Subject: Driverless pallet fork truck for our transport systems

Hello,

We plan and install pallet transport in food and packaging plants. We need our own laser-guided driverless fork truck, which carries pallets between floor conveyors without a person on board. We expect to build 60 a year. It should be a solid mid-priced truck: cost matters, but downtime costs our customers more.

It carries 1,200 kg with the load's centre 650 mm ahead of the fork faces. Pallets are 1,000 x 1,200 mm, taken on the 1,000 mm side, with some Euro pallets. It must set them on conveyors up to 1,400 mm high, lifting at 150 mm/s. The conveyor frames are closed down to the floor, so nothing may reach under them. Travel speed is 1.5 m/s.

Aisles allow a truck width of 1,250 mm and a turning circle of 3,500 mm with a pallet. Doors are 2,650 mm high. Wall reflectors are centred 2,350 mm above the floor. Floors are flat, dry concrete indoors; the unladen truck may weigh 3,400 kg.

Our sites keep 48 V lead-acid batteries in DIN 43531 A trays, 830 x 414 x 627 mm, 560 kg, and floor chargers with two contacts, 120 A. A truck should work an eight-hour shift with ten minutes of charging in each hour. The battery must roll out sideways onto a trolley, and daily battery care must need no tools. Forks hang to ISO 2328 class 2A. The truck must suit ISO 3691-4 for driverless trucks.

We have a general machine and fabrication shop with assembly, painting and electrical benches. Regular suppliers cover castings, forgings, gears, plastics, sheet metal, plate cutting, circuit boards and hydraulics.

Please send us a concept with your calculations.

Regards,
Head of Vehicle Engineering

## Design

Positions run from the truck's tail toward the forks; heights are above the floor.

**1. Carry the load ahead of the wheels**

Support legs would make a light truck, but the closed conveyor frames leave them no room. So the truck is counterbalanced. The load wheels stand close behind the forks, with their axle 220 mm from the fork faces.

- Load moment about that axle: 1,200 x 9.81 x 0.87 = 10.2 kN m.
- I want 1.5 times that in return, 15.4 kN m. At 2,800 kg the centre of gravity must lie 560 mm behind the axle.

More mass would also do it, but the floor limit and the tyres speak against that. I put the weight low and far back instead. Two 60 mm slabs (406 kg) lie under the battery, and eight blocks (about 360 kg) lie beside the drive wheel, 1,097 mm behind the axle. With the 560 kg battery they give 9.3 kN m. The plate chassis and drive unit must supply the rest.

**2. Three wheels, one of them driven and steered**

Three wheels always touch the floor, so no suspension is needed. Two driven wheels with castors would also turn on the spot, but need a second traction drive. One wheel on the centre line, steered 90° each way, lets the truck turn about the middle of its load axle. The tail then sweeps a radius of 1,572 mm and a carried pallet about 1,555 mm.

- Load wheels: about 1,760 kg each with the rated load. A load 100 mm off centre adds 146 kg to one of them, and the truck may weigh the 3,400 kg you allow: (3,400 + 1,200 - 480)/2 + 146 = 2,206 kg. Polyurethane tyres 100 mm wide carry only 1,900 kg, so these are 250 x 120 mm, for 2,280 kg.
- Drive wheel: about 1,440 kg unladen, 480 kg laden. The gear leg is rated 2,000 kg.
- Traction: 2,300 rpm through 24:1 on a 300 mm wheel gives 1.5 m/s. Rated torque of 275 N m is 1.8 kN of pull; rolling at 2 % of 4,000 kg needs 0.8 kN.
- Brake: 16 N m x 24 = 384 N m, or 2.6 kN at the tyre. The laden wheel grips with about 2.8 kN at a friction of 0.6, and with more when it brakes body first. Forks first, braking takes weight off it and it may slide, so that stop is to be tested. If it takes more than the 1.6 m that the scanners see past the load, the speed must come down.
- Steering at standstill: 14.1 kN x 0.6 x 100/√8 mm = 300 N m. The 500 W motor gives 380 N m through a 60:1 gearbox and an 18:90 gear pair. A sealed slewing ring carries the whole leg.

**3. Lift 1,585 mm with half the stroke**

A ram acting straight on the carriage would be longer, even when closed, than the 1,585 mm it lifts, so its rod could not push on a carriage near the floor. Two leaf chains over rising sheaves halve the stroke to 792.5 mm and double the force. The rising sheaves need guiding, so they ride on an inner mast that runs on rollers in the outer one. At travel height its top is at 2,075 mm, well under the laser's beam.

- Ram force: 2 x (1,200 + 140) x 9.81 N plus the inner mast is about 27.5 kN. On a 55 mm rod that is 116 bar; the relief valve opens at 160 bar.
- Speed: 11 L/min on 2,376 mm² is 77 mm/s, or 154 mm/s at the forks.
- Fork heel: 5.9 kN x 650 mm on an 80 x 40 mm section is 180 MPa, or 246 MPa with the load 100 mm off centre. The forged 42CrMo4 yields at about 650 MPa.

The mast is S355 channel and plate. The fork bars' lips are 16 mm thick at the edge, with flanks at 20°; square ones would leave the tips of the forks' hooks 4 mm more play. Four notches a side set the forks. The outermost suits 1,000 mm pallets; one notch in, they clear a Euro pallet's outer blocks by 30 mm a side.

**4. Join two weldments without matching holes**

Reamed holes shared by mast and chassis would need both weldments machined to match. Instead the mast stands on a ledge of the floor. Its heels press on the front bulkhead, and a flatted pin on each side bears on a saddle 470 mm higher. The load puts 10.2/0.47/2 = 11 kN on each pin, or 19 MPa on its flat. Its 25 mm shank bends at about 100 MPa. S235 yields at 225 MPa, C45 at 305. Eight M16 bolts in wide holes clamp the joint.

**5. Roll the battery out between the axles**

The battery lies across the truck on roller tracks, and both side walls have a gate 445 mm wide for its 414 mm tray. A bolted bar with rubber buffers closes each gate; I size it for 0.5 g sideways, 2.7 kN. On the right, a door with a wing latch opens onto cells and plug without tools. A screwed panel below it comes off only for an exchange. Deck fans blow air past the electrics and over the cells, and it leaves through slots at the front.

**6. See over the truck and around it**

The navigation laser stands on a post with its window at 2,358 mm, level with the reflectors. A folded arch braces the post. A safety scanner covers the rear, and two small ones in steel cages stand ahead of the load wheels. Pressure-sensitive edges run along both sides. The safety controller stops the truck in two ways: torque off on all three drives, and relays that drop the brake and the main contactor. It allows more than 0.3 m/s only with the forks 300 to 360 mm high.

**7. Cables that follow the motion**

Traction motor cables hang in a loop over the steering axis. Fork cables run over grooves beside the chains. Cables to the mast, pump and front sensors cross the battery on a tray.

**Making, at 60 a year**

- No dies or patterns. A cast counterweight would need a pattern; flat slabs are flame-cut.
- Chassis: S235 plate of 15 to 25 mm, laser-cut and welded. Threads and seats that must line up are finished after welding.
- Upper frame: one 40 x 40 x 4 mm tube, sawn and welded, with rivet nuts.
- Covers: 2 mm DC01, laser-cut; most are folded, and all are painted.
- Hubs, axles and sheaves are turned; the steering gears are hobbed.
- Bought: forks, gear leg, motors, slewing ring, ram, power pack, chains, bearings, tyres, battery, sensors and controls.

**Assembly and service**

1. Weld the chassis; fit collector, ballast, tracks and power pack.
2. Fit the load wheels and small scanners.
3. Build the drive unit on a bench and lower it into its well.
4. Build the mast with carriage, ram and chains; slide it onto the ledge, shim it, pin it and bolt it.
5. Hang the forks; fit guides, battery, bars and upper frame.
6. Fit electrics, front and rear covers, deck, post, arch and laser, then the side covers and the rear door.

With the scanner guard, hood and rear cover off, the drive wheel's screws face a window in the rear plate at full lock, so the wheel comes off under the jacked truck.

**Check against the brief**

- 1,200 kg at 650 mm: forks, load tyres, ram and mast joint hold it by the sums above. Mast channels, carriage, rollers and chains are to be calculated and tested, and stability on scales and a tilt table.
- Conveyors at 1,400 mm: met. Forks reach 1,635 mm, which puts a pallet's underside near 1,535 mm.
- Euro pallets: met with the forks one notch in, 540 mm over them between blocks 600 mm apart.
- 150 mm/s lift: 154 mm/s calculated; to be tested.
- 1.5 m/s: met body first, missed forks first. There it runs at 1 m/s, because the small scanners see 3 m. Is that enough for you, with the long runs driven body first? If not, the front needs larger and dearer scanners that see farther; whether such a pair fits in the 145 mm between load tyres and pallet is still open.
- Width 1,250 mm: 1,050 mm over the safety edges. The flank scanners will stand out farther, so the width must be checked again with them and their guards.
- Turning circle 3,500 mm: met, about 3,150 mm.
- Doors 2,650 mm: met, 2,392 mm in travel.
- Reflectors at 2,350 mm: met with the mast down, window at 2,358 mm.
- Mass 3,400 kg: met at the estimated 2,800 kg. The plate may bring it nearer 3,050 kg; to be weighed.
- Dry indoor site: met at IP 20, which keeps no water out.
- Nothing under the conveyors: met. Only the forks, with a pallet feeler on one of them, reach past the pallet's near edge.
- Eight-hour shift: constant laden driving takes about 1.8 kW. Fifty minutes of that use 1.5 kWh, and ten minutes at 120 A return 1 kWh, so the 15 kWh battery should last; to be tested.
- Battery exchange: met, a 414 mm tray through a 445 mm gate. Charging at 120 A: met, the collector is rated 160 A. Daily care: missed so far; the door needs no tools, but the farthest cells lie about 870 mm in from it and an arm is only some 750 mm long. So the battery has central water filling, with its coupling about 130 mm in from the door; the batteries you already keep need the same kit. For the rest of the care the left side needs a tool-free door too, which isn't in the model yet; reach is then to be tested.
- ISO 2328 class 2A: met for the 407 mm over the bars, the 16 mm lips and their 20° flanks. ISO 3691-4: missed at the truck's flanks until they have scanners; the rest is to be assessed and tested.
- Price: not costed.

Weak spots that must change:

- The flanks are guarded mainly by contact edges. These act too late when the tail swings, so each flank needs a safety scanner, in the 100 mm still free on that side; the fields have to be worked out.
- The farthest cells are out of an arm's reach from the right, so the left side needs a tool-free door too.

Weak spots that stay open:

- The raised mast reaches 2,728 mm and hides about 16° of the laser's forward view. It would strike your doors, so the controller must keep it down there. Whether enough reflectors stay in view at each conveyor has to be worked out.
- The charging collector hangs 14 mm above the floor. How high is the worst sill or joint on your routes?
- The complete drive unit comes out only upward, after the electrical plate. How many hours may that take?

The model that follows has neither the flank scanners nor the left door yet, and both hold up its release.

design.py (build123d, millimetres) builds the pieces and their assembly, and ends with product, the parts list, where each made piece names the folder of its shop programs. Its other words: bodies: what moves as one, the first standing still; joins: how the copies of a body hold; joints: a tree, each at 0 in the pose drawn; flexible: thin and springy; stops: copies that meet at the end of a range; couples: gears, screws, belts and cables; rolls: how it runs on the floor; cables: drawn only; order: each copy with the way it comes from, and how far; show: about six seconds of the product at work; set: formed after fitting; along: threaded on before the wire is fixed; carries: the load of its use; yearly: how many are made in a year; spec: the ratings, loads, sizes and flows of such a product; aside: pushed off its place meanwhile; drives: what moves each axis; tools: tool points with their payload; unit: two parts of one bought reducer or screw. Part 1 of 6:

FILE: design.py
"""Laser-guided counterbalanced pallet stacker, 1,200 kg.

Sizes are in the truck's own frame: x to the right, y to the forks (front), the screen toward -y (rear)."""

from functools import cache
from math import acos, cos, pi, radians, sin, tan

from build123d import *


# Standard threads: pitch and clearance hole
PITCH = {3: 0.5, 4: 0.7, 5: 0.8, 6: 1, 8: 1.25, 10: 1.5, 12: 1.75, 16: 2, 22: 1.5}
CLEAR = {3: 3.4, 4: 4.5, 5: 5.5, 6: 6.6, 8: 9, 10: 11, 12: 13.5, 16: 17.5, 22: 22.5}  # 22.5: IEC 60947-5-1

# Body
HALF, DECK_Z, BELLY_Z, SKIRT_Z = 500, 1600, 40, 45
SKIN, SKIN_R, LIP, COVER_HOLE = 2, 2, 20, 7.5
INSIDE = HALF - SKIN
REAR_Y, SEAM_Y, SEAM, FRONT_Y = -15, 90, 2, 1190
WING_TOP_Y, WING_Y, KNEE_Z, TOE_Y, TOE_Z = 1293, 1496, 1190, 1506, 235
STOP_Y, STOP_Z, STOP_NOTCH_Y, STOP_NOTCH_H = 1450, 935, 1415, 140
STOP_PLATE_T, STOP_PLATE_SCREWS = 5, [(1420, 790), (1470, 790)]
COVER_SCREWS = [(1105, 430), (1312, 780), (1437, 137)]
BAR_SCREW, BRACE_SCREW = (761, 430), (790, 1313)
AXLE_HOLE, AXLE_HOLE_D = (1372, 145), 32
HATCH_Y, HATCH_Z = (302, 690), (582, 1522)
HATCH_POST_SCREW, HATCH_CHEEK_SCREW = (320, 888), (320, 602)
HATCH_NUTS = [(366, 1470), (640, 1470), (640, 602)]
RAIL_Y, RAIL_Z, RAIL_W, RAIL_H = (10, 1515), 65, 25, 35
RAIL_T, RAIL_DEPTH, RAIL_MOUTH, RAIL_SCREWS, EDGE_CABLE_Y, EDGE_HOLE = 2, 9, 26, range(130, 1451, 330), 1225, 9
BAY_Y, BAY_Z, BAY_LAP = (525, 1060), (190, 870), 28  # the opening where the battery rolls out
BAY_SCREW_Y = (BAY_Y[0] - BAY_LAP / 2, BAY_Y[1] + BAY_LAP / 2)
BAY_SCREWS, BAY_NUTS = [(y, z) for y in BAY_SCREW_Y for z in (176, 540)], [(y, 858) for y in BAY_SCREW_Y]
BAY_DOOR_Y, BAY_DOOR_GAP, BAY_HINGE_Z = (346, 1146), 4, [930, 1130]  # the door above that opening
BAY_DOOR_Z, BAY_HINGE_Y = (BAY_Z[1] + BAY_DOOR_GAP, 1190), BAY_DOOR_Y[1] + SEAM
LATCH, LATCH_CAM_L, STRIKE_T, STRIKE_Y = (396, 1030), 45, 6, 372
LATCH_DEPTH = LIP + STRIKE_T + 0.1
ISOLATOR, ISOLATOR_D, ISOLATOR_DEPTH, ISOLATOR_PITCH, ISOLATOR_POLES, KNOB_WAY = (410, 795), 64, 70, 64, 32, 70
SLOT_W, SLOT_L, SLOT_PITCH, OUTLET_SLOTS, OUTLET_Z, INLET_SLOTS, INLET_Z = 10, 150, 16, 52, 1505, 27, 300  # battery vents
DECK_SLOPE, DECK_APRON = 60, 110
DECK_SCREW_Y = [112, 1100]
FRONT_COVER_Z, FRONT_SCREW_Z = (832, 1594), [880, 1480]
FRONT_STOP = (-340, 1380)

# Rear cover, scanner and guard
REAR_COVER_TOP, REAR_CORNER_R = 808, 10
REAR_SCREWS, RETURN_SCREW = [(-435, 350), (435, 350), (-180, 598), (180, 598)], (45, 540)
INLET, INLET_W, INLET_H = (-178, 230), 176, 96
INLET_SCREWS = [(INLET[0] + 38 + s * 40, INLET[1] + s * 38) for s in (-1, 1)]
DOCK_EYE, DOCK_W, DOCK_H, DOCK_PITCH = (0, 462), 100, 30, 130
PENDANT, PENDANT_W, PENDANT_H, PENDANT_PITCH = (350, 562), 112, 104, 50
HOOD_T, HOOD_HALF, HOOD_DEPTH, HOOD_Z = 3, 81, 90, (170, 332)
HOOD_SCREWS = [(s * 50, z) for s in (-1, 1) for z in (195, 300)]
SCANNER_Y, SCANNER_Z, SCANNER_BACK, SCANNER_H, BUSH_D = -105, 230, -29, 88, 30
SCANNER_RIBS, RIB_PITCH, RIB_GAP, RIB_DEPTH = 5, 24, 8, 6
PLUG_D, PLUG_L, PLUG_WAY = 15, 45, 20  # M12 plugs to IEC 61076-2-101, and the bushes' bore, which lets them through
SCANNER_SCREWS, SCANNER_GAP = [(-55, 265), (-88, 265), (-40, 245)], 2  # each scanner is screwed to its left cheek and clears the right one
GUARD_T, GUARD_R, GUARD_Z, GUARD_H = 6, 8, 120, 60
GUARD_END, GUARD_FOOT, GUARD_APEX, GUARD_NOSE_R, GUARD_SCREW_X = 380, 318, 190, 110, 360

# Door and operator panel; on the door, x runs across and y up its face from the top edge
DOOR_TOP, DOOR_LEAN, DOOR_FACET = (21, 1604), 5, 25
DOOR_CREASE, TONGUE_H, TONGUE_HALF, TONGUE_LIP = 780, 178, 400, 28
PANEL_V, PANEL_W, PANEL_H, BEZEL_W, BEZEL_T = -262, 320, 330, 20, 8
BEZEL_SCREWS = [(a * (PANEL_W - BEZEL_W) / 2, b * (PANEL_H - BEZEL_W) / 2) for a in (-1, 1) for b in (-1, 1)]
SCREEN, SCREEN_W, SCREEN_H = (-20, 42), 200, 190
SCREEN_STUDS = [(a * (SCREEN_W / 2 - 7), b * (SCREEN_H / 2 - 7)) for a in (-1, 1) for b in (-1, 1)]
KEY_AT, START_AT, PANEL_STOP_AT = (-85, -95), (-12, -95), (55, -95)
BROW_NOTCH_W, BROW_NOTCH_DEPTH = 70, 30
# On its frame the open door sags 0.3, and 0.7 with 200 N on its free corner; that hand gives 65 MPa at most
DOOR_TUBE_W, DOOR_TUBE_H, DOOR_TUBE_WALL, DOOR_TUBE_R = 40, 30, 2, 4  # the door's inner frame
STILE_X, STILE_V, DOUBLER_T, DOUBLER_R = 448, (-720, -20), 5, 6
LOCK_V, CAM_DEPTH, CAM_L, CAM_T = -745, 37.7, 75, 4
DOOR_BUFFER_Z, DOOR_BUFFER_L = 793, 30
STAY_X, STAY_BACK, STAY_EYE_D, STAY_EYE_T, STAY_STUD_L = 160, 50, 16, 3, 12
HINGE_X, HINGE_Z, HINGE_PITCH, HINGE_REACH, HINGE_T, DOOR_SWING = HALF + 8, [940, 1440], 36, 22, 5, 110

# Arch: (rear edge, front edge, height above the deck) at foot, knee, shoulder and crown
ARCH_T, ARCH_H, ARCH_R, ARCH_FOOT_R, ARCH_FOOT = 6, 530, 80, 8, 70
ARCH_SHOULDER = ARCH_H - ARCH_R - ARCH_T
ARCH_ROWS = [(440, 682, 30), (408, 682, 130), (232, 417, ARCH_SHOULDER), (150, 300, ARCH_H)]
ARCH_WINDOW = [(515, 35, 14), (592, 152, 25), (392, 388, 14), (358, 372, 14)]
TOP_RAIL_X, ARCH_SCREW_Y = 473, [480, 640]
ARCH_SCREWS = [(s * TOP_RAIL_X, y) for s in (-1, 1) for y in ARCH_SCREW_Y]

# Post and deck fittings
POST_Y, POST_D, POST_WALL, POST_WAY = 230, 114.3, 3.6, 50
FLANGE_D, FLANGE_T, CAP_D, CAP_T = 165, 8, 128, 10
FOOT_CIRCLE, CAP_CIRCLE, LASER_CIRCLE = 144, 76, 134
POST_L, HEAD_TUBE_L = ARCH_H - ARCH_T - CAP_T - FLANGE_T, 162
LASER_Z, LASER_RIM = DECK_Z + ARCH_H + 2 * FLANGE_T + HEAD_TUBE_L, 18
COWL_Y, COWL_Z, COWL_SCREWS = 80, (1790, 1925), [(155, 1840), (105, 1840)]
OBSTACLE_SOCKET, POST_CABLE_HOLE = (84, 130, 1745), 25
BEACON, BEACON_PITCH, COLUMN = (328, 775), 80, (-147, 223)
LASER_BASE_H, OBSTACLE_BACK, BEACON_BASE_H, COLUMN_D, COLUMN_BASE_H, TIER_H = 70, 62, 50, 60, 12, 52
STEM, CONTROL_DEPTH, FAN_H, LENS_THREAD, OBSTACLE_TILT = 18, 45, 25, 10, 18
AERIALS = [(-290, 205), (290, 205)]
FANS, FAN_PITCH, GRILLE_W, GRILLE_T = [(-390, 175), (390, 175)], 71.5, 118, 3

# Chassis
PLATE, CHEEK_T, WEB_T = 15, 20, 25
FLOOR_Z, BAY = BELLY_Z + PLATE, INSIDE - CHEEK_T
CHEEK_X = INSIDE - CHEEK_T / 2
TAIL_Y, TAIL_TOP, NOSE_Y, NOSE_TOP = REAR_Y + SKIN + PLATE, 620, 1488, 820
MID_Y, MID_TOP = 545, 380
WELL_X, WELL_TOP, WELL_D = 235, 435, 430
GATE_Y, GATE_Z, GATE_STEP, BAR_Z, BAR_H = (570, 1015), 200, 40, 400, 60
BAR_BOLT_Y = [GATE_Y[0] - GATE_STEP / 2, GATE_Y[1] + GATE_STEP / 2]
LEDGE_Y, MAST_CHEEK_Y = 1375, 1425
SOCKET_WAY, WHEEL_WAY_W, WHEEL_WAY_H, WHEEL_WAY_Z = 40, 150, 100, 125  # ways for tools
BALLAST_T, BALLAST_GAP, BALLAST_WASHER_T, SLABS, BLOCKS = 60, 15, 6, 2, 4
SLAB_W, SLAB_L, SLAB_PITCH = 2 * (BAY - BALLAST_GAP), 466, 760
SLAB_Y = MID_Y + PLATE + BALLAST_GAP + SLAB_L / 2
BLOCK_W, BLOCK_L, BLOCK_PITCH = BAY - WELL_X - WEB_T - 2 * BALLAST_GAP, MID_Y - TAIL_Y - 2 * BALLAST_GAP, 310
BLOCK_X, BLOCK_Y = (BAY + WELL_X + WEB_T) / 2, (MID_Y + TAIL_Y) / 2
SLAB_BOLTS = [(s * SLAB_PITCH / 2, SLAB_Y) for s in (-1, 1)]
BLOCK_BOLTS = [(a * BLOCK_X, BLOCK_Y + b * BLOCK_PITCH / 2) for a in (-1, 1) for b in (-1, 1)]

# Battery (tray to DIN 43531 A), charging and hydraulics
BATTERY_W, BATTERY_L, BATTERY_H, BATTERY_Y = 830, 414, 627, 792
TRACK_Z, TRACK_H, TRACK_GAUGE, TRACK_PITCH = FLOOR_Z + SLABS * BALLAST_T, 50, 354, 700
TRACK_SCREWS = [(a * TRACK_PITCH / 2, BATTERY_Y + b * TRACK_GAUGE / 2) for a in (-1, 1) for b in (-1, 1)]
BUFFER_Y = [BATTERY_Y - 130, BATTERY_Y + 130]
CELL_PITCH, CELL_ROW, POLE = 67, 100, 55
GUIDE_T, GUIDE_GAP, GUIDE_END, GUIDE_FLARE = 20, 1, 470, 15
GUIDE_BOLT_Y = {-1: [485, 510], 1: [1075, 1098]}  # rear, front
COLLECTOR, COLLECTOR_PITCH, COLLECTOR_POLE = (170, 1105), 160, 25
PACK, PACK_PITCH, PUMP_D, PACK_OUTLET, PACK_VALVE = (300, 1095, 750), 82, 124, (-96, -40, 0), (122, 0, 19)
HOSE_D, HOSE_HOLE, SIDE_CABLE_HOLE = 18, 40, 20
HOSE_Z, PACK_TOP, COLLECTOR_H = 115, 300, 35
SIDE_SCANNER, SIDE_SCANNER_PITCH, SIDE_SOCKET_Y, SHELF_Z, SHELF_T = (380, 1536), 56, -28, 265, PLATE
CAGE_T, CAGE_R, CAGE_BACK, CAGE_STRUT, CAGE_Z, CAGE_WINDOW = 5, 47, -34, 18, 130, (160, 200)
CAGE_SCREWS = [((s * CAGE_R, CAGE_BACK + 12), (s, 0)) for s in (-1, 1)] + [((0, CAGE_R), (0, 1))]  # from the scanner's axis: place, and outward way
SIDE_CABLE, EDGE_CABLE = (440, 330), (410, 330)
BULKHEAD_CABLES = [(s * x, z) for x, z in (SIDE_CABLE, EDGE_CABLE) for s in (-1, 1)]

# Upper frame
TUBE, TUBE_WALL, TUBE_R, VENT = 40, 4, 6, 3.5
RIVET_NUTS, RIVET_SINK = {6: (9, 14), 8: (11, 17)}, 1.5  # hole, and length as set
TRAY_Y, TRAY_Z, TRAY_SCREW_Y = (660, 990), 1210, [700, 950]
FRAME_X, FRAME_TOP = INSIDE - TUBE / 2, DECK_Z - SKIN
FOOT_T, FOOT_L, FOOT_PITCH = 10, 110, 80
REAR_POST_Y, MID_POST_Y, FRONT_POST_Y = SEAM_Y + HINGE_REACH, HATCH_POST_SCREW[0], FRONT_Y - TUBE / 2
FEET = [(REAR_POST_Y, TAIL_TOP), (MID_POST_Y, TAIL_TOP), (FRONT_POST_Y, NOSE_TOP)]

# Wheels
AXLE_Y, WHEELBASE, LOAD_R, DRIVE_R, WHEEL_W, TYRE, BAND = 1370, 1088, 125, 150, 100, 25, 6
LOAD_W = 120  # up to 2,206 kg on one load wheel; a tyre as narrow as the drive wheel's would carry 1,900
TYRE_W = {LOAD_R: LOAD_W, DRIVE_R: WHEEL_W}
LOAD_X, STEER_Y = 410, AXLE_Y - WHEELBASE
WHEEL_BEARING, BEARING_SINK = (40, 90, 23), 1.5  # 6308
AXLE_HEAD_D, AXLE_TIP_D, AXLE_THREAD, AXLE_WASHER_T, SPACER_D, SLIDE_FIT = 50, 35, 28, 6, 50, 0.06
AXLE_SEAT_D, SPACER_PLAY = WHEEL_BEARING[0] - 0.02, 2  # the seat is g6
BEARING_X = [LOAD_X - LOAD_W / 2 + BEARING_SINK, LOAD_X + LOAD_W / 2 - BEARING_SINK - WHEEL_BEARING[2]]
# Interference on the diameter. Every tyre seat has the one size, within 0.025; any band of bore H9 is then 0.16 to 0.33 tight, and the drive band holds 5.6 kN m at least
TYRE_PRESS, BEARING_PRESS, STUB_PRESS = 0.3, 0.02, 0.025
KEEPER_D, KEEPER_T, KEEPER_INSET = 22, 2, 6.5
HUB_LEAD, HUB_WEB, HUB_PILOT, HUB_CIRCLE, HUB_BOLTS = 24, 25, 60, 100, 6

# Steering and traction
STEER_RANGE, MODULE, GEAR_TEETH, PINION_TEETH, BACKLASH = 90, 4, 90, 18, 0.2
PINION_Y, PINION_W, PINION_BORE, KEY_W = MODULE * (GEAR_TEETH + PINION_TEETH) / 2, 30, 25, 8  # key to DIN 6885
DRIVE_PLATE_T, DRIVE_PLATE_BORE, RING_SEAT = 25, 270, 3
DRIVE_TOP = WELL_TOP + DRIVE_PLATE_T
DRIVE_BOLT_Y = [-170, 170]
DRIVE_BOLTS = [(s * (WELL_X + WEB_T / 2), y) for s in (-1, 1) for y in DRIVE_BOLT_Y]
RING_ID, RING_RACE, RING_OD, RING_H, RING_STEP = 210, 274, 340, 36, 4
INNER_CIRCLE, OUTER_CIRCLE, RING_BOLTS = 240, 310, 8
GEAR_T = 25
GEAR_Z = WELL_TOP + RING_SEAT - RING_H - RING_STEP - GEAR_T
PINION_Z, PINION_WASHER_T = GEAR_Z - 3, 3
LAY_X, HELICAL_RATIO, BEVEL_RATIO = 100, 4, 6
# Two 33211, back to back. 16.5 kN on the wheel puts 31 kN on the near one; with C = 170 kN it lasts 50,000 h at top speed
TAPER_BEARING, TAPER_X, SHAFT_SEAL, LEG_FACE = (55, 100, 35), (76, 160), (65, 85, 8), 68
MOTOR_Z, MOTOR_H, MOTOR_FLANGE, MOTOR_CIRCLE = 410, 280, 14, 182
BRAKE_H, BRAKE_CIRCLE, ENCODER_CIRCLE = 55, 132, 72
STEER_SPIGOT, STEER_CIRCLE, STEER_FLANGE = 60, 96, 12
STOP_PIN_D, STOP_PIN_H, STOP_BLOCK_T, STOP_BLOCK_Y, STOP_BLOCK_X = 26, 50, 20, 33, [185, 240]
HOME_Y, HOME_PITCH, HOME_H = -175, 28, 22
KEYWAY, STEER_MOTOR_H, BRAKE_DISC_Z, ENCODER_H = 15.8, 320, 10, 40
MOTOR_BOX_Y, PHASES = -105, (-24, 0, 24)

# Mast; heights are those with the forks down
FORK_LOW, FORK_HIGH, FORK_NOW = 50, 1635, 330
STROKE, RAISED = (FORK_HIGH - FORK_LOW) / 2, (FORK_NOW - FORK_LOW) / 2
ROLLER_TRACK, CHANNEL_H, CHANNEL_WALL, NEST = 79, 45, 16, 50
CHANNEL_W = ROLLER_TRACK + 2 * CHANNEL_WALL
MAST_Y, OUTER_X = 1450, 215
MAST_SHIM, ROLLER_SHIM = 2, 1  # nominal; picked at assembly to suit the weldments
MAST_CHEEK_X = OUTER_X + MAST_SHIM
AXLE_X = MAST_CHEEK_X + 1  # the load axle's tip
AXLE_NECK = BEARING_X[1] + WHEEL_BEARING[2] - AXLE_X
INNER_X, CARRIAGE_X = OUTER_X - NEST, OUTER_X - 2 * NEST
MAST_BACK, MAST_FACE = MAST_Y - CHANNEL_W / 2, MAST_Y + CHANNEL_W / 2
TIE_T, TOP_TIE_Z, HEAD_Z, LOW_TIE_Z = 20, 1845, 1895, 260
TIE_BACK, HEAD_BACK, APRON_T, APRON_H = 1295, 1338, 10, 65
OUTER_Z, OUTER_L, INNER_Z, INNER_L = FLOOR_Z + TIE_T, 1800, 80, 1855
SPINE_Z, SPINE_W, SPINE_BOLTS = (200, 1150), 80, [(1345, z) for z in (320, 470, 620, 770)]
# The mast stands on the floor's ledge; its own weight leans its heels on the bulkhead and its two pins on their saddles, so no hole need meet another.
# 10 kN m put 11 kN, or 19 MPa, on each pin's flat. Saddles and bolt holes leave 3 each way for the two weldments' errors.
MAST_PIN, PIN_D, PIN_HEAD_D, PIN_FLAT, SADDLE_PLAY, HEEL_H = (SPINE_BOLTS[0][0], 695), 25, 40, 16, 6, 50
PIN_HEAD_L, PIN_THREAD, MAST_BOLT_HOLE, STRAP_W, STRAP_T = 26, 14, 22, 50, 10
ANCHOR_T, ANCHOR_BOLT_Y = 25, [1332, 1367]
ROLLER, STUB_SHOULDER, STUB_SPIGOT = (35, 77.7, 23), 4, 25
PAD_D, PAD_T, PAD_SPIGOT, PAD_SPIGOT_L, PAD_SINK_D, PAD_WEAR, PAD_THREAD = 46, 5.5, 20, 5, 18, 1.5, 12
END_STOP_T, END_STOP_GAP, END_STOP_SCREWS = 25, 3, [(MAST_Y + s * 24, INNER_Z + 13) for s in (-1, 1)]
CHAIN_SWITCH_Y, CHAIN_SWITCH_PITCH, CHAIN_CABLE_Z = 1305, 44, TRAY_Z + 3
MAST_ROLLER_Z, CARRIAGE_ROLLER_Z = [200, 1020], [140, 620]
OVERTRAVEL = 15  # the carriage's way from full lift to its upper stops, room to set the chains
END_STOP_FLIP = sum(CARRIAGE_ROLLER_Z) + STROKE + OVERTRAVEL - END_STOP_GAP  # the upper stops are the lower ones upside down, hung from this height
CHANNEL_SCREWS = END_STOP_SCREWS + [(y, END_STOP_FLIP - z) for y, z in END_STOP_SCREWS]
MAST_SWITCH, MAST_SWITCH_PITCH, MAST_SWITCH_L, MAST_SWITCH_H = (1368, LOW_TIE_Z + TIE_T / 2 + RAISED), 46, 40, 20  # the forks stand at their travel height
MAST_SWITCH_X = WEB_T + MAST_SWITCH_H / 2 - OUTER_X
RAM_Y, RAM_D, ROD_D, ROD_TIP, RAM_COLLAR_Z = 1400, 70, 55, 25, 760
ANCHOR_EYE, ANCHOR_STUD, ANCHOR_RISE, ENCODER_BOX_H = 36, 75, 25, 100
YOKE_W, YOKE_L, YOKE_H, YOKE_PITCH, ROD_SCREW, SHEAVE_Z = 78, 70, 130, 40, 11, 1825
SHEAVE_BEARING, SHEAVE_X, SHEAVE_W, SHEAVE_SINK = (30, 62, 23.8), 42, 46, 7  # 3206
CHAIN_R, CHAIN_X, CHAIN_D, FORK_CABLE_X = 55, 59, 14, 80
SHEAVE_GROOVES = [(CHAIN_R - CHAIN_D / 2, CHAIN_X, 13), (CHAIN_R - 3, FORK_CABLE_X, 4)]  # radius, place, half width
SHEAVE_FLOAT = 0.25  # at each circlip
CLIP_X, CLIP_T, CLIP_W, CLIP_GROOVE = SHEAVE_X + SHEAVE_SINK + SHEAVE_BEARING[2] + SHEAVE_FLOAT, 1.5, 1.6, 28.6  # DIN 471
BORE_CLIP_T, BORE_CLIP_W, BORE_CLIP_GROOVE = 2, 2.15, 65  # DIN 472
WIRE, ENCODER_SCREWS = (235, 1348), [(213, 1313), (249, 1313)]
HEIGHT_SOCKET_X, HEIGHT_SOCKET_Y, HEIGHT_CABLE_Z = (245, 219), 1328, 1400
GROMMETS = [(-FORK_CABLE_X, 1245), (FORK_CABLE_X, 1245), (MAST_SWITCH_X, CHAIN_CABLE_Z), (-395, STOP_Z), (395, STOP_Z),
            (-CHAIN_X, CHAIN_CABLE_Z), (CHAIN_X, CHAIN_CABLE_Z), *[(x, HEIGHT_CABLE_Z) for x in HEIGHT_SOCKET_X]]

# Carriage and forks: ISO 2328 class 2A
FORK_L, FORK_W, FORK_T, FORK_X = 940, 80, 40, 270
FORK_BAR_T, FORK_BAR_H, FORK_BAR_L, BAR_LIP, BAR_REBATE, BAR_SPAN = 40, 110, 630, 16, 13, 407  # 60 MPa at the roller plates under rated load
LIP_SLOPE = tan(radians(20))  # the lips thicken toward the bar, and the forks' hooks follow them
# The forks stand in the outer notches, for 1,000 x 1,200 pallets. One notch in, they span 540 and clear a Euro pallet's blocks (EN 13698-1) by 30 a side
NOTCH_X = [FORK_X - 40 * k for k in range(4)]
FORK_STOP_D, FORK_STOP_T, FORK_STOP_INSET = 44, 4, 14  # a washer on each end of the top bar stands proud of its face and keeps the fork on
BAR_FACE, BAR_LOW = MAST_FACE + 5 + FORK_BAR_T, FORK_LOW - FORK_T + 76
FORK_BORE_Z, PHOTOCELL_L, NOTCH_W, NOTCH_H, HOOK_PLAY = -8, 40, 16.4, 12, 0.7
FORK_TIP, FORK_TAPER = FORK_T + FORK_L, 450
PHOTOCELL_SINK, GROOVE_W, GROOVE_DEPTH = 8, 8, 5
GROOVE = [(80, -FORK_T / 2), (FORK_TIP - FORK_TAPER, -FORK_T / 2), (FORK_TIP - 66, FORK_BORE_Z)]  # along the blade's neutral line
FEELER_Y, FEELER_Z, FEELER_L, FEELER_W, FEELER_RISE = 470, -10, 350, 20, 5
FEELER_SCREWS = [25, 50]  # ahead of its pivot
LUG_Z, SWITCH_Z, SWITCH_PITCH, SWITCH_AIM, CARRIAGE_WEB_T = 150, 290, 70, 25, 10
# A pallet stops 50 ahead of the shanks and 52 ahead of the scanners' cages; the middle of its 1,200 then lies at the rated 650
STAND_OFF, PALLET_STOP_X = 50, 90

# Electrical plate: middle (x, z), width, height and depth of each unit
EPLATE_T, EPLATE_Z, EPLATE_SCREW_Z = 8, (880, 1540), [920, 1500]
EPLATE_Y = MID_POST_Y - TUBE / 2 - EPLATE_T
WAY_Z, WAY_H, WAY_X, WAY_L = 1245, 70, 228, 436
SPREADER, SPREADER_W, SPREADER_H, SPREADER_T = (-160, 1040), 580, 270, 12
SPREADER_SCREWS = [(SPREADER[0] + a * 275, SPREADER[1] + b * 122) for a in (-1, 1) for b in (-1, 1)]
UNITS = {
    "Motor drive": ([(-350, 1040), (-160, 1040)], 150, 200, 70),  # traction, pump
    "Steering drive": ([(20, 1040)], 110, 200, 70),
    "Contactor": ([(190, 1070), (190, 940)], 70, 80, 80),  # main, charging
    "Main fuse": ([(310, 1030)], 40, 130, 80),
    "Key relay": ([(402, 1030)], 84, 90, 50),
    "Battery plug": ([(402, 1040)], 60, 200, 80),  # on the face toward the battery
    "Vehicle controller": ([(-315, 1420)], 240, 160, 70),
    "Safety controller": ([(-95, 1420)], 130, 160, 90),
    "Radio": ([(295, 1420)], 70, 160, 40),
    "Converter": ([(402, 1420)], 80, 160, 60),
}
EAR, EAR_T, SOCKET_H = 14, 4, 10
ENABLES = {"key in": (25, 1, 18), "key out": (-25, 1, 18), "torque off in": (25, 1, 58), "torque off out": (-25, 1, 58)}
SOCKETS = {  # keyed sockets: place along the edge, the edge (top 1, bottom -1), height above the plate
    "Motor drive": {"bus in": (-45, 1, 40), "feedback": (15, 1, 40), "bus out": (45, 1, 40), **ENABLES},
    "Steering drive": {"bus in": (-40, 1, 40), "feedback": (10, 1, 40), "motor": (35, 1, 40), **ENABLES},
    "Contactor": {"coil": (0, 1, 20), "mirror": (-20, 1, 70)},
    "Key relay": {"drives": (-18, 1, 30), "minus": (0, 1, 38), "key": (18, 1, 38)},
    "Vehicle controller": {
        **{name: (-105 + 21 * k, -1, 22) for k, name in enumerate(("docking", "home", "height", "left fork", "right fork"))},
        "bus": (-80, -1, 50), "radio": (40, -1, 50), "board": (70, -1, 50), "safety": (100, -1, 50),
        "screen": (-30, 1, 50), "column": (40, 1, 55), "obstacle": (80, 1, 25), "laser": (105, 1, 50), "left fan": (-110, 1, 25), "right fan": (10, 1, 25),
    },
    "Safety controller": {
        **{name: (-51 + 17 * k, -1, 22) for k, name in enumerate(("scanner", "left stop", "front stop", "left scanner", "right scanner", "right stop", "pendant"))},
        **{name: (-51 + 17 * k, -1, 50) for k, name in enumerate(("left edge", "left chain", "speed", "angle", "right chain", "right edge", "height"))},
        **{name: (-50 + 25 * k, -1, 70) for k, name in enumerate(("controller", "mast", "torque off", "mirror", "board"))},
        "mode": (-20, 1, 80), "reset": (10, 1, 80), "panel stop": (40, 1, 80),
    },
    "Radio": {"left aerial": (-20, 1, 22), "right aerial": (20, 1, 22), "controller": (0, -1, 30)},
    "Converter": {"out": (-24, -1, 20), "plus": (0, -1, 40), "minus": (24, -1, 40)},
}
STUDS = {  # power studs on the face
    "Motor drive": {"plus": (-40, 30), "minus": (40, 80), **{phase: (x, -75) for phase, x in zip("UVW", PHASES)}},
    "Steering drive": {"plus": (-25, 30), "minus": (25, 80)},
    "Contactor": {"out": (-20, 0), "in": (20, 0)},
    "Main fuse": {"out": (0, 40), "in": (0, -40), "control": (0, 0)},
    "Key relay": {"in": (-15, -20), "out": (-15, 20)},
    "Battery plug": {"minus": (-15, -80), "plus": (15, -80), "battery minus": (-15, 80), "battery plus": (15, 80)},
}
BOARD, BOARD_W, BOARD_H, BOARD_T, BOARD_LIFT = (110, 1400), 170, 90, 1.6, 12
BOARD_HOLES = [(x, y) for x in (-79, 0, 79) for y in (-24, 39)]
BOARD_PLUGS = {  # place along the edge, and the edge
    "controller": (-62, -1), "safety": (-35, -1), "main coil": (-13, -1), "charge coil": (13, -1), "brake": (31, -1), "valve": (49, -1), "supply": (67, -1),
    "beacon": (62, 1),
}
PLUG_INSET = 8

SIDES, HANDS = (-1, 1), {-1: "left", 1: "right"}
X, Y, Z = Vector(1, 0, 0), Vector(0, 1, 0), Vector(0, 0, 1)
CUT = Mode.SUBTRACT
POSE = Rot(0, 0, 90)
DOOR = Plane((0, *DOOR_TOP), X, (0, -cos(radians(DOOR_LEAN)), sin(radians(DOOR_LEAN))))


# Sketches and features that many pieces share


def outline(*corners):
    """A flat face through the corners; a third number is the radius of that corner."""
    spots, runs = [Vector(c[0], c[1]) for c in corners], []
    for k, (corner, p) in enumerate(zip(corners, spots)):
        if len(corner) == 2:
            runs.append([p])
            continue
        a, b = (spots[k - 1] - p).normalized(), (spots[(k + 1) % len(spots)] - p).normalized()
        r, half = corner[2], acos(a.dot(b)) / 2
        runs.append([p + a * (r / tan(half)), p + (a + b).normalized() * (r / sin(half) - r), p + b * (r / tan(half))])
    edges = []
    for run, following in zip(runs, runs[1:] + runs[:1]):
        if len(run) == 3:
            edges.append(Edge.make_three_point_arc(*run))
        edges.append(Edge.make_line(run[-1], following[0]))
    face = Face(Wire(edges))
    return face if face.normal_at().Z > 0 else -face


def oblong(us, vs, r=0):
    """A rectangle between two pairs of coordinates."""
    return outline(*[(us[i], vs[j], r)[: 3 if r else 2] for i, j in ((0, 0), (1, 0), (1, 1), (0, 1))])


def folded(t, *corners):
    """The section of a sheet that lies to the left of the corners; a third number is the inside radius of that bend."""
    spots = [Vector(c[0], c[1]) for c in corners]
    lefts = [Z.cross(b - a).normalized() for a, b in zip(spots, spots[1:])]
    near, far = [], []
    for corner, p, a, b in zip(corners, spots, lefts[:1] + lefts, lefts + lefts[-1:]):
        q, outside = p + (a + b) * (t / (1 + a.dot(b))), a.cross(b).Z > 0
        near.append((p.X, p.Y, *[r + t * outside for r in corner[2:]]))
        far.append((q.X, q.Y, *[r + t * (not outside) for r in corner[2:]]))
    return outline(*near, *far[::-1])


def section(*corners):
    """Half the section of a turned piece, as (radius, z)."""
    return Plane.XZ * outline(*corners)


def gear_outline(teeth):
    """Involute teeth of 20 degrees, one of them on +x."""
    pitch, pressure = MODULE * teeth / 2, radians(20)
    base, root, tip = pitch * cos(pressure), pitch - 1.25 * MODULE, pitch + MODULE
    blend = 8 * MODULE / teeth  # the root's fillet, as the hob leaves it
    foot = root + blend
    start = max(base, foot)
    radii = [start + (tip - start) * (k / 5) ** 1.5 for k in range(6)]

    def spot(r, tooth, side):
        roll = acos(min(base / r, 1))
        half = (pi * MODULE / 2 - BACKLASH) / (2 * pitch) + tan(pressure) - pressure - tan(roll) + roll + (r == root) * blend / root
        angle = 2 * pi * tooth / teeth + side * half
        return Vector(r * cos(angle), r * sin(angle))

    edges = []
    for k in range(teeth):
        for side in SIDES:
            edges.append(Edge.make_spline([spot(r, k, side) for r in radii]))
            edges.append(Edge.make_tangent_arc(spot(root, k, side), spot(root, k, side).cross(Z) * side, spot(foot, k, side)))
            if start > foot:
                edges.append(Edge.make_line(spot(foot, k, side), spot(start, k, side)))
        for r, a, b in ((tip, spot(tip, k, -1), spot(tip, k, 1)), (root, spot(root, k, 1), spot(root, k + 1, -1))):
            edges.append(Edge.make_three_point_arc(a, (a + b).normalized() * r, b))
    face = Face(Wire(edges))
    return face if face.normal_at().Z > 0 else -face


def circle_of(d, count, centre=(0, 0), first=0.5):
    """Places on a bolt circle; the first lies so many pitches from +x."""
    angles = [2 * pi * (k + first) / count for k in range(count)]
    return [(centre[0] + d / 2 * cos(a), centre[1] + d / 2 * sin(a)) for a in angles]


def turret_screws():
    """The first lies at the rear."""
    return circle_of(INNER_CIRCLE, RING_BOLTS, first=-RING_BOLTS / 4)


def pair(pitch, centre=(0, 0)):
    return [(centre[0] + s * pitch / 2, centre[1]) for s in SIDES]


def square_of(pitch, centre=(0, 0)):
    return [(centre[0] + a * pitch / 2, centre[1] + b * pitch / 2) for a in SIDES for b in SIDES]


def at_x(x, places):
    return [(x, y, z) for y, z in places]


def at_y(y, places):
    return [(x, y, z) for x, z in places]


def at_z(z, places):
    return [(x, y, z) for x, y in places]


def ears(name):
    """The two fixing holes of a unit on the electrical plate, at opposite corners."""
    _, w, h, _ = UNITS[name]
    return [(s * (w + EAR) / 2, s * (h / 2 - 20)) for s in SIDES]


def unit_screws(on_spreader):
    """The battery plug faces the other way."""
    return [(x + (-u if name == "Battery plug" else u), z + v)
            for name, (centres, *_) in UNITS.items() if name.endswith("drive") == on_spreader for x, z in centres for u, v in ears(name)]


def holes(d, places):
    """Round holes in the open sketch."""
    with Locations(*places):
        Circle(d / 2, mode=CUT)


def vents(count, centre, length=SLOT_L, mode=CUT):
    """A row of upright slots in the open sketch."""
    with Locations(centre), GridLocations(SLOT_PITCH, 0, count, 1):
        SlotOverall(length, SLOT_W, rotation=90, mode=mode)


def block(xs, ys, zs, r=0, mode=Mode.ADD):
    """A box in the open part, with upright edges of radius r."""
    extrude(Pos(0, 0, zs[0]) * oblong(xs, ys, r), zs[1] - zs[0], dir=Z, mode=mode)


def boss(d, length, places, way=Z, mode=Mode.ADD):
    """Cylinders in the open part, from each place along way."""
    with Locations(*[Plane(p, z_dir=way) for p in places]):
        Cylinder(d / 2, length, align=(Align.CENTER, Align.CENTER, Align.MIN), mode=mode)


def bore(d, depth, places, way=Z):
    boss(d, depth, places, way, CUT)


def tapped(d, depth, places, way):
    """Blind threads: the core hole runs three pitches deeper and ends in the drill's point."""
    core, deep = (d - PITCH[d]) / 2, depth + 3 * PITCH[d]
    tool = Solid.revolve(section((0, 0), (d / 2, 0), (d / 2, depth), (core, depth), (core, deep), (0, deep + core * tan(radians(31)))), 360, Axis.Z)
    with Locations(*[Plane(p, z_dir=way) for p in places]):
        add(tool, mode=CUT)


@cache
def sleeve(bore_d, outer_d, length, edge=0.0):
    """A plain ring on z = 0."""
    with BuildPart() as p:
        with BuildSketch():
            Circle(outer_d / 2)
            Circle(bore_d / 2, mode=CUT)
        extrude(amount=length)
        if edge:
            chamfer(p.edges().filter_by(GeomType.CIRCLE), edge)
    return p.part


# Covers, door, arch and post


def side_cover(opening, more_holes, nuts):
    """The outer face lies on x = 0; the free front edges are folded inward."""
    notch = (STOP_Z - STOP_NOTCH_H / 2, STOP_Z + STOP_NOTCH_H / 2)
    toe, instep, ankle = (TOE_Y, SKIRT_Z), (TOE_Y, TOE_Z), (WING_Y, TOE_Z)
    under, over, knee, top = (WING_Y, notch[0]), (WING_Y, notch[1]), (WING_Y, KNEE_Z), (WING_TOP_Y, DECK_Z)
    fold = SKIN + SKIN_R
    with BuildPart() as p:
        with BuildSketch(Plane.YZ):
            add(outline((SEAM_Y + SEAM, SKIRT_Z), toe, instep, ankle, under, (STOP_NOTCH_Y, notch[0], 45), (STOP_NOTCH_Y, notch[1], 45), over, knee, top, (SEAM_Y + SEAM, DECK_Z)))
            add(opening, mode=CUT)
            holes(COVER_HOLE, [*COVER_SCREWS, BRACE_SCREW, HATCH_POST_SCREW, HATCH_CHEEK_SCREW, *more_holes])
            holes(CLEAR[6], [(y, RAIL_Z) for y in RAIL_SCREWS])
            holes(EDGE_HOLE, [(EDGE_CABLE_Y, RAIL_Z)])
            holes(8.7, nuts)  # for M6 clinch nuts
            holes(AXLE_HOLE_D, [AXLE_HOLE])
        extrude(amount=SKIN)
        for a, b in ((toe, instep), (ankle, under), (over, knee), (knee, top)):
            run = Vector(0, *b) - Vector(0, *a)
            way = run.normalized()
            across = Plane(Vector(0, *a) + way * fold, way.cross(X), -way)
            extrude(across * folded(SKIN, (-fold, 0), (fold + SKIN, 0, SKIN_R), (fold + SKIN, LIP)), run.length - 2 * fold, dir=way)
    return p.part


def hinge_screws(side, y=SEAM_Y, heights=HINGE_Z):
    return [(y + side * HINGE_REACH, z + s * HINGE_PITCH / 2) for z in heights for s in SIDES]


def bay_hinge_screws(side):
    return hinge_screws(side, BAY_HINGE_Y, BAY_HINGE_Z)


def bay_opening():
    (a, b), (low, sill) = BAY_Y, BAY_Z
    rear, front, high = BAY_DOOR_Y[0] - BAY_DOOR_GAP, BAY_DOOR_Y[1] + BAY_DOOR_GAP, BAY_DOOR_Z[1] + BAY_DOOR_GAP
    return outline((a, low, 10), (b, low, 10), (b, sill, 3), (front, sill, 5), (front, high, 5), (rear, high, 5), (rear, sill, 5), (a, sill, 3))


def make_left_cover():
    opening = oblong((HATCH_Y[0] + 45, HATCH_Y[1] - 25), (HATCH_Z[0] + 45, HATCH_Z[1] - 75), 20)
    return side_cover(opening, [BAR_SCREW], HATCH_NUTS)


def make_right_cover():
    cover = side_cover(bay_opening(), hinge_screws(1) + bay_hinge_screws(1) + BAY_SCREWS, BAY_NUTS)
    with BuildPart() as p:
        add(cover)
        bore(KNOB_WAY, SKIN, at_x(0, [ISOLATOR]), X)
        mirror(about=Plane.YZ, mode=Mode.REPLACE)
    return p.part


def make_hatch():
    with BuildPart() as p:
        with BuildSketch(Plane.YZ):
            add(oblong(HATCH_Y, HATCH_Z, 6))
            holes(COVER_HOLE, [HATCH_POST_SCREW, HATCH_CHEEK_SCREW, *HATCH_NUTS])
        extrude(amount=SKIN / 2, both=True)
    return p.part


def make_battery_panel():
    """Comes off only to roll the battery out."""
    with BuildPart() as p:
        with BuildSketch(Plane.YZ):
            add(oblong((BAY_Y[0] - BAY_LAP, BAY_Y[1] + BAY_LAP), (BAY_Z[0] - BAY_LAP, BAY_Z[1]), 6))
            holes(COVER_HOLE, BAY_SCREWS + BAY_NUTS)
            vents(INLET_SLOTS, (BATTERY_Y, INLET_Z))
        extrude(amount=SKIN / 2, both=True)
    return p.part


def make_battery_door():
    """A pan with its face on x = 0. It opens by hand onto the battery plug, the cells, the oil filler and the hand lowering valve."""
    (rear, front), (low, high), relief = BAY_DOOR_Y, BAY_DOOR_Z, SKIN + SKIN_R + 1
    with BuildPart() as p:
        for plane, (a, b), length, way in ((Plane.XY.offset(low + relief), BAY_DOOR_Y, high - low, Z), (Plane.XZ.offset(-rear - relief), BAY_DOOR_Z, front - rear, Y)):
            extrude(plane * folded(SKIN, (-LIP, a), (0, a, SKIN_R), (0, b, SKIN_R), (-LIP, b)), length - 2 * relief, dir=way)
        bore(CLEAR[6], SKIN, at_x(0, bay_hinge_screws(-1)), -X)
        bore(CLEAR[22], SKIN, at_x(0, [LATCH]), -X)
    return p.part


@cache
def make_side_rail():
    """The safety edge's C rail, along y, its back on z = 0."""
    half = RAIL_H / 2
    with BuildPart() as p:
        with BuildSketch(Plane.XZ.offset(-RAIL_Y[1])):
            add(oblong((-half, half), (0, RAIL_DEPTH)))
            add(oblong((RAIL_T - half, half - RAIL_T), (RAIL_T, RAIL_DEPTH - RAIL_T)), mode=CUT)
            add(oblong((-RAIL_MOUTH / 2, RAIL_MOUTH / 2), (RAIL_T, RAIL_DEPTH)), mode=CUT)
        extrude(amount=RAIL_Y[1] - RAIL_Y[0])
        bore(CLEAR[5], RAIL_T, [(0, y, 0) for y in RAIL_SCREWS])
        bore(EDGE_HOLE, RAIL_T, [(0, EDGE_CABLE_Y, 0)])
    return p.part


@cache
def make_safety_edge():
    """A hollow rubber profile with closed ends, whose foot snaps into the rail; its contact strips are left off"""
    half, neck, barb = RAIL_H / 2, RAIL_MOUTH / 2, RAIL_DEPTH - RAIL_T
    flank = [(neck, barb - 2), (neck + 0.8, barb), (neck, barb), (neck, RAIL_DEPTH), (half, RAIL_DEPTH), (half, RAIL_W, 7)]
    with BuildPart() as p:
        with BuildSketch(Plane.XZ.offset(-RAIL_Y[1])):
            add(outline(*flank, *[(-x, *rest) for x, *rest in flank[::-1]]))
        extrude(amount=RAIL_Y[1] - RAIL_Y[0])
        with BuildSketch(Plane.XZ.offset(RAIL_T - RAIL_Y[1])):
            add(oblong((RAIL_T - half, half - RAIL_T), (RAIL_DEPTH + RAIL_T, RAIL_W - RAIL_T), 5))
        extrude(amount=RAIL_Y[1] - RAIL_Y[0] - 2 * RAIL_T, mode=CUT)
        spout = [(0, EDGE_CABLE_Y, -SKIN - CHEEK_T)]  # lines the cable's hole through rail, cover and cheek
        boss(EDGE_HOLE - 0.5, SKIN + CHEEK_T + RAIL_DEPTH, spout)
        bore(4, SKIN + CHEEK_T + RAIL_DEPTH + RAIL_T, spout)
    return p.part


def make_deck():
    edge, slope, half = FRONT_Y + 6, radians(DECK_SLOPE), INSIDE - 0.5
    with BuildPart() as p:
        extrude(Plane.YZ * folded(SKIN, (edge + DECK_APRON * cos(slope), -DECK_APRON * sin(slope)), (edge, 0, SKIN_R), (SEAM_Y + SEAM, 0)), half, both=True)
        with BuildSketch() as openings:
            for d, places in (
                (CLEAR[6], [(s * TOP_RAIL_X, y) for s in SIDES for y in DECK_SCREW_Y] + circle_of(FOOT_CIRCLE, 4, (0, POST_Y))),
                (CLEAR[8], ARCH_SCREWS),
                (POST_WAY, [(0, POST_Y)]),
                (CLEAR[22], [COLUMN, BEACON]),
                (CLEAR[5], pair(BEACON_PITCH, BEACON)),
                (CLEAR[12], AERIALS),
                (76, FANS),
                (CLEAR[4], [q for fan in FANS for q in square_of(FAN_PITCH, fan)]),
            ):
                with Locations(*places):
                    Circle(d / 2)
        extrude(openings.sketch, -SKIN, mode=CUT)
        with BuildSketch(Plane((0, edge, 0), X, (0, sin(slope), cos(slope)))):  # no gas stays under the apron
            vents(OUTLET_SLOTS, (0, 45), 66, Mode.ADD)
        extrude(amount=-SKIN, mode=CUT)
    return p.part


def make_front_cover():
    with BuildPart() as p:
        with BuildSketch(Plane.XZ):
            add(oblong((1 - INSIDE, INSIDE - 1), FRONT_COVER_Z, 3))
            holes(CLEAR[6], [(s * FRAME_X, z) for s in SIDES for z in FRONT_SCREW_Z])
            holes(CLEAR[22], [FRONT_STOP])
            holes(16, GROMMETS)
            vents(OUTLET_SLOTS, (0, OUTLET_Z))
        extrude(amount=-SKIN)
    return p.part


def make_rear_cover():
    """The outer face lies on y = 0; both ends wrap round the corners of the chassis."""
    back, (px, pz) = SEAM_Y - SEAM - REAR_Y, PENDANT
    with BuildPart() as p:
        plan = folded(SKIN, (-HALF, back), (-HALF, 0, REAR_CORNER_R), (HALF, 0, REAR_CORNER_R), (HALF, back))
        extrude(Pos(0, 0, SKIRT_Z) * plan, REAR_COVER_TOP - SKIRT_Z)
        with BuildSketch(Plane.XZ):
            with Locations(INLET):
                RectangleRounded(INLET_W + 2, INLET_H + 2, 5)
            with Locations(DOCK_EYE):
                RectangleRounded(DOCK_W + 2, DOCK_H + 2, 4)
            left, right, low, high = px - PENDANT_W / 2, px + PENDANT_W / 2, pz - PENDANT_H / 2, pz + PENDANT_H / 2
            add(outline((left, low, 12), (right, low, 40), (right, high, 12), (left, high, 12)))
            for d, places in ((CLEAR[6], REAR_SCREWS + HOOD_SCREWS), (CLEAR[8], guard_screws()), (BUSH_D, [(0, SCANNER_SCREWS[0][1])])):
                with Locations(*places):
                    Circle(d / 2)
        extrude(amount=-SKIN, mode=CUT)
        bore(COVER_HOLE, 2 * HALF, [(-HALF, RETURN_SCREW[0] - REAR_Y, RETURN_SCREW[1])], X)
    return p.part


def door_seam():
    """The upright plane in which the returns end, in the door's coordinates."""
    return Plane(DOOR.to_local_coords(Vector(0, SEAM_Y - SEAM, DECK_Z)), z_dir=Z.rotate(Axis.X, DOOR_LEAN))


def make_door():
    """A leaning shield with facetted corners, tapered returns and an upright tongue."""
    lean, fold = radians(DOOR_LEAN), SKIN + SKIN_R
    face, flat = HALF - DOOR_FACET, HALF - DOOR_FACET - 5
    brow = SEAM_Y - SEAM - DOOR_TOP[0]
    tip = Vector(TONGUE_H * sin(lean), -DOOR_CREASE - TONGUE_H * cos(lean))
    lip = tip + Vector(cos(lean), sin(lean)) * TONGUE_LIP
    along = Plane((0, 0, 0), -Z, X)
    with BuildPart() as p:
        plan = folded(SKIN, (HALF, -150), (HALF, -DOOR_FACET, SKIN_R), (face, 0, SKIN_R), (-face, 0, SKIN_R), (-HALF, -DOOR_FACET, SKIN_R), (-HALF, -150))
        extrude(Plane.XZ.offset(fold + 1) * plan, DOOR_CREASE - 2 * fold - 1, dir=-Y)
        split(bisect_by=door_seam())
        extrude(along * folded(SKIN, (brow, 0), (0, 0, SKIN_R), (0, -DOOR_CREASE, SKIN_R), (tip.X, tip.Y, SKIN_R), (lip.X, lip.Y)), flat, both=True)
        with BuildSketch(Plane.XZ):  # ears of the top flange close the corners
            for s in SIDES:
                add(outline((s * flat, -fold - 2), (s * (face + fold + 2), -fold - 2), (s * HALF, -DOOR_FACET), (s * HALF, -brow), (s * flat, -brow)))
        extrude(amount=SKIN)
        with BuildSketch(Plane((0, -DOOR_CREASE, 0), X, (0, -sin(lean), cos(lean)))):
            for s in SIDES:
                add(outline((s * flat, -10), (s * TONGUE_HALF, 12 - TONGUE_H), (s * TONGUE_HALF, -TONGUE_H - 5), (s * HALF, -TONGUE_H - 5), (s * HALF, -10)))
            with Locations((0, DOOR_BUFFER_Z - DOOR_TOP[1] + DOOR_CREASE * cos(lean))):
                Circle(CLEAR[6] / 2)
        extrude(amount=TONGUE_LIP + 5, both=True, mode=CUT)
        with BuildSketch():
            with Locations((0, PANEL_V)):
                RectangleRounded(PANEL_W - 2 * BEZEL_W, PANEL_H - 2 * BEZEL_W, 5)
                with Locations(*BEZEL_SCREWS):
                    Circle(CLEAR[4] / 2)
            with Locations((0, LOCK_V)):
                Circle(CLEAR[22] / 2)
        extrude(amount=-SKIN, mode=CUT)
        with BuildSketch(Plane.XZ):
            with Locations((0, -brow)):
                RectangleRounded(BROW_NOTCH_W, 2 * BROW_NOTCH_DEPTH, 5)
        extrude(amount=SKIN, mode=CUT)
        bore(6, SKIN, [(STAY_X, 0, -STAY_BACK)], -Y)  # for the stay's flush stud
        bore(CLEAR[6], SKIN, [DOOR.to_local_coords(Vector(q)) for q in at_x(INSIDE, hinge_screws(-1))], X)
    return p.part

def door_tube(length, vented=False):
    """Rectangular tube along z, its wide sides toward y."""
    with BuildPart() as p:
        with BuildSketch():
            RectangleRounded(DOOR_TUBE_W, DOOR_TUBE_H, DOOR_TUBE_R)
            RectangleRounded(DOOR_TUBE_W - 2 * DOOR_TUBE_WALL, DOOR_TUBE_H - 2 * DOOR_TUBE_WALL, DOOR_TUBE_R - DOOR_TUBE_WALL, mode=CUT)
        extrude(amount=length)
        if vented:
            bore(VENT, DOOR_TUBE_WALL, [(0, DOOR_TUBE_H / 2, length / 2)], -Y)
    return p.part


@cache
def make_door_stile():
    return door_tube(STILE_V[1] - STILE_V[0])


@cache
def make_door_rail():
    return door_tube(2 * STILE_X - DOOR_TUBE_W, vented=True)


def make_hinge_doubler():
    """An angle that lines the hinges' return and ties it to the back of the stile, closing that corner into a box."""
    back = -SKIN - DOOR_TUBE_H
    with BuildPart() as p:
        plan = folded(DOUBLER_T, (INSIDE, -150), (INSIDE, back, DOUBLER_R), (STILE_X - 10, back))
        extrude(Plane.XZ.offset(-STILE_V[0]) * plan, STILE_V[1] - STILE_V[0], dir=Y)
        split(bisect_by=door_seam().offset(DOUBLER_T))
        bore(CLEAR[6], DOUBLER_T, [DOOR.to_local_coords(Vector(q)) for q in at_x(INSIDE, hinge_screws(-1))], -X)
    return p.part


def make_bezel():
    with BuildPart() as p:
        with BuildSketch():
            RectangleRounded(PANEL_W, PANEL_H, 8)
            RectangleRounded(PANEL_W - 2 * BEZEL_W, PANEL_H - 2 * BEZEL_W, 5, mode=CUT)
            holes(4, BEZEL_SCREWS)
        extrude(amount=BEZEL_T)
    return p.part


def make_operator_panel():
    with BuildPart() as p:
        with BuildSketch():
            RectangleRounded(PANEL_W - 4, PANEL_H - 4, 6)
            holes(CLEAR[4], BEZEL_SCREWS)
            holes(CLEAR[22], [KEY_AT, START_AT, PANEL_STOP_AT])
            with Locations(SCREEN):
                RectangleRounded(SCREEN_W - 28, SCREEN_H - 28, 3, mode=CUT)
                holes(CLEAR[4], SCREEN_STUDS)
        extrude(amount=SKIN)
    return p.part


def make_arch():
    foot, knee, shoulder, crown = ARCH_ROWS
    toe, flat = HALF - ARCH_FOOT, HALF - ARCH_R - ARCH_T
    ends = (crown[0] - 10, foot[1] + 10)
    with BuildPart() as p:
        hoop = folded(ARCH_T, (toe, 0), (HALF, 0, ARCH_FOOT_R), (HALF, ARCH_H, ARCH_R), (-HALF, ARCH_H, ARCH_R), (-HALF, 0, ARCH_FOOT_R), (-toe, 0))
        extrude(Plane.XZ.offset(-ends[0] - 5) * hoop, foot[1] - ends[0] - 5, dir=Y)
        with BuildSketch(Plane.YZ):
            add(outline((ends[0], -1), (foot[0], -1), *[(row[0], row[2]) for row in (foot, knee, shoulder)], (ends[0], ARCH_SHOULDER)))
            add(outline(knee[1:], (ends[1], knee[2]), (ends[1], ARCH_SHOULDER), shoulder[1:]))
            add(outline(*ARCH_WINDOW))
        extrude(amount=HALF + 1, both=True, mode=CUT)
        for k, end in enumerate(ends):
            block((-flat, flat), sorted((end, crown[k])), (ARCH_SHOULDER, ARCH_H + 1), mode=CUT)
            for s in SIDES:  # round each shoulder the edge sweeps back evenly, square to the sheet
                blades = []
                for step in range(9):
                    angle, y = pi / 2 * step / 8, shoulder[k] + (crown[k] - shoulder[k]) * step / 8
                    corners = ((ARCH_R - 3, y), (ARCH_R + ARCH_T + 3, y), (ARCH_R + ARCH_T + 3, end), (ARCH_R - 3, end))
                    blades.append(Face(Wire.make_polygon([(s * (flat + r * cos(angle)), v, ARCH_SHOULDER + r * sin(angle)) for r, v in corners])))
                loft(blades, mode=CUT)
        bore(CLEAR[8], ARCH_T, at_z(0, ARCH_SCREWS))
        bore(CLEAR[6], ARCH_T, at_z(ARCH_H, circle_of(CAP_CIRCLE, 4, (0, POST_Y))), -Z)
        bore(POST_WAY - 10, ARCH_T, [(0, POST_Y, ARCH_H)], -Z)
    return p.part


def flange(d, t, bore_d, hole_d, places):
    with BuildPart() as p:
        with BuildSketch():
            Circle(d / 2)
            Circle(bore_d / 2, mode=CUT)
            holes(hole_d, places)
        extrude(amount=t)
    return p.part


def make_post_foot():
    return flange(FLANGE_D, FLANGE_T, POST_WAY, CLEAR[6], circle_of(FOOT_CIRCLE, 4))


def make_post_cap():
    return flange(CAP_D, CAP_T, POST_WAY - 10, 6, circle_of(CAP_CIRCLE, 4))


def make_head_flange():
    return flange(FLANGE_D, FLANGE_T, POST_WAY - 10, CLEAR[6], circle_of(CAP_CIRCLE, 4))


def make_laser_flange():
    return flange(FLANGE_D, FLANGE_T, 105, 5, circle_of(LASER_CIRCLE, 3))


def make_post_tube():
    with BuildPart() as p:
        boss(POST_D, POST_L, [(0, 0, 0)])
        bore(POST_D - 2 * POST_WALL, POST_L, [(0, 0, 0)])
        bore(POST_CABLE_HOLE, POST_D, [(0, 0, OBSTACLE_SOCKET[2] - DECK_Z - FLANGE_T)], X)  # the scanner's lead is dropped in here, plug first
    return p.part


def make_head_tube():
    return sleeve(POST_D - 2 * POST_WALL, POST_D, HEAD_TUBE_L)


def make_cowl_cap():
    """Back and roof of the cowl, between its cheeks."""
    with BuildPart() as p:
        extrude(Plane.YZ * folded(HOOD_T, (POST_Y - POST_D / 2 - 2, COWL_Z[1]), (COWL_Y, COWL_Z[1], HOOD_T), (COWL_Y, COWL_Z[0])), POST_D / 2, both=True)
    return p.part


@cache
def make_cowl_cheek():
    with BuildPart() as p:
        with BuildSketch(Plane.YZ):
            add(outline((COWL_Y, COWL_Z[0]), (POST_Y, COWL_Z[0]), (POST_Y, COWL_Z[1]), (COWL_Y, COWL_Z[1], 2 * HOOD_T)))
            holes(CLEAR[5], COWL_SCREWS)
        extrude(amount=HOOD_T / 2, both=True)
    return p.part
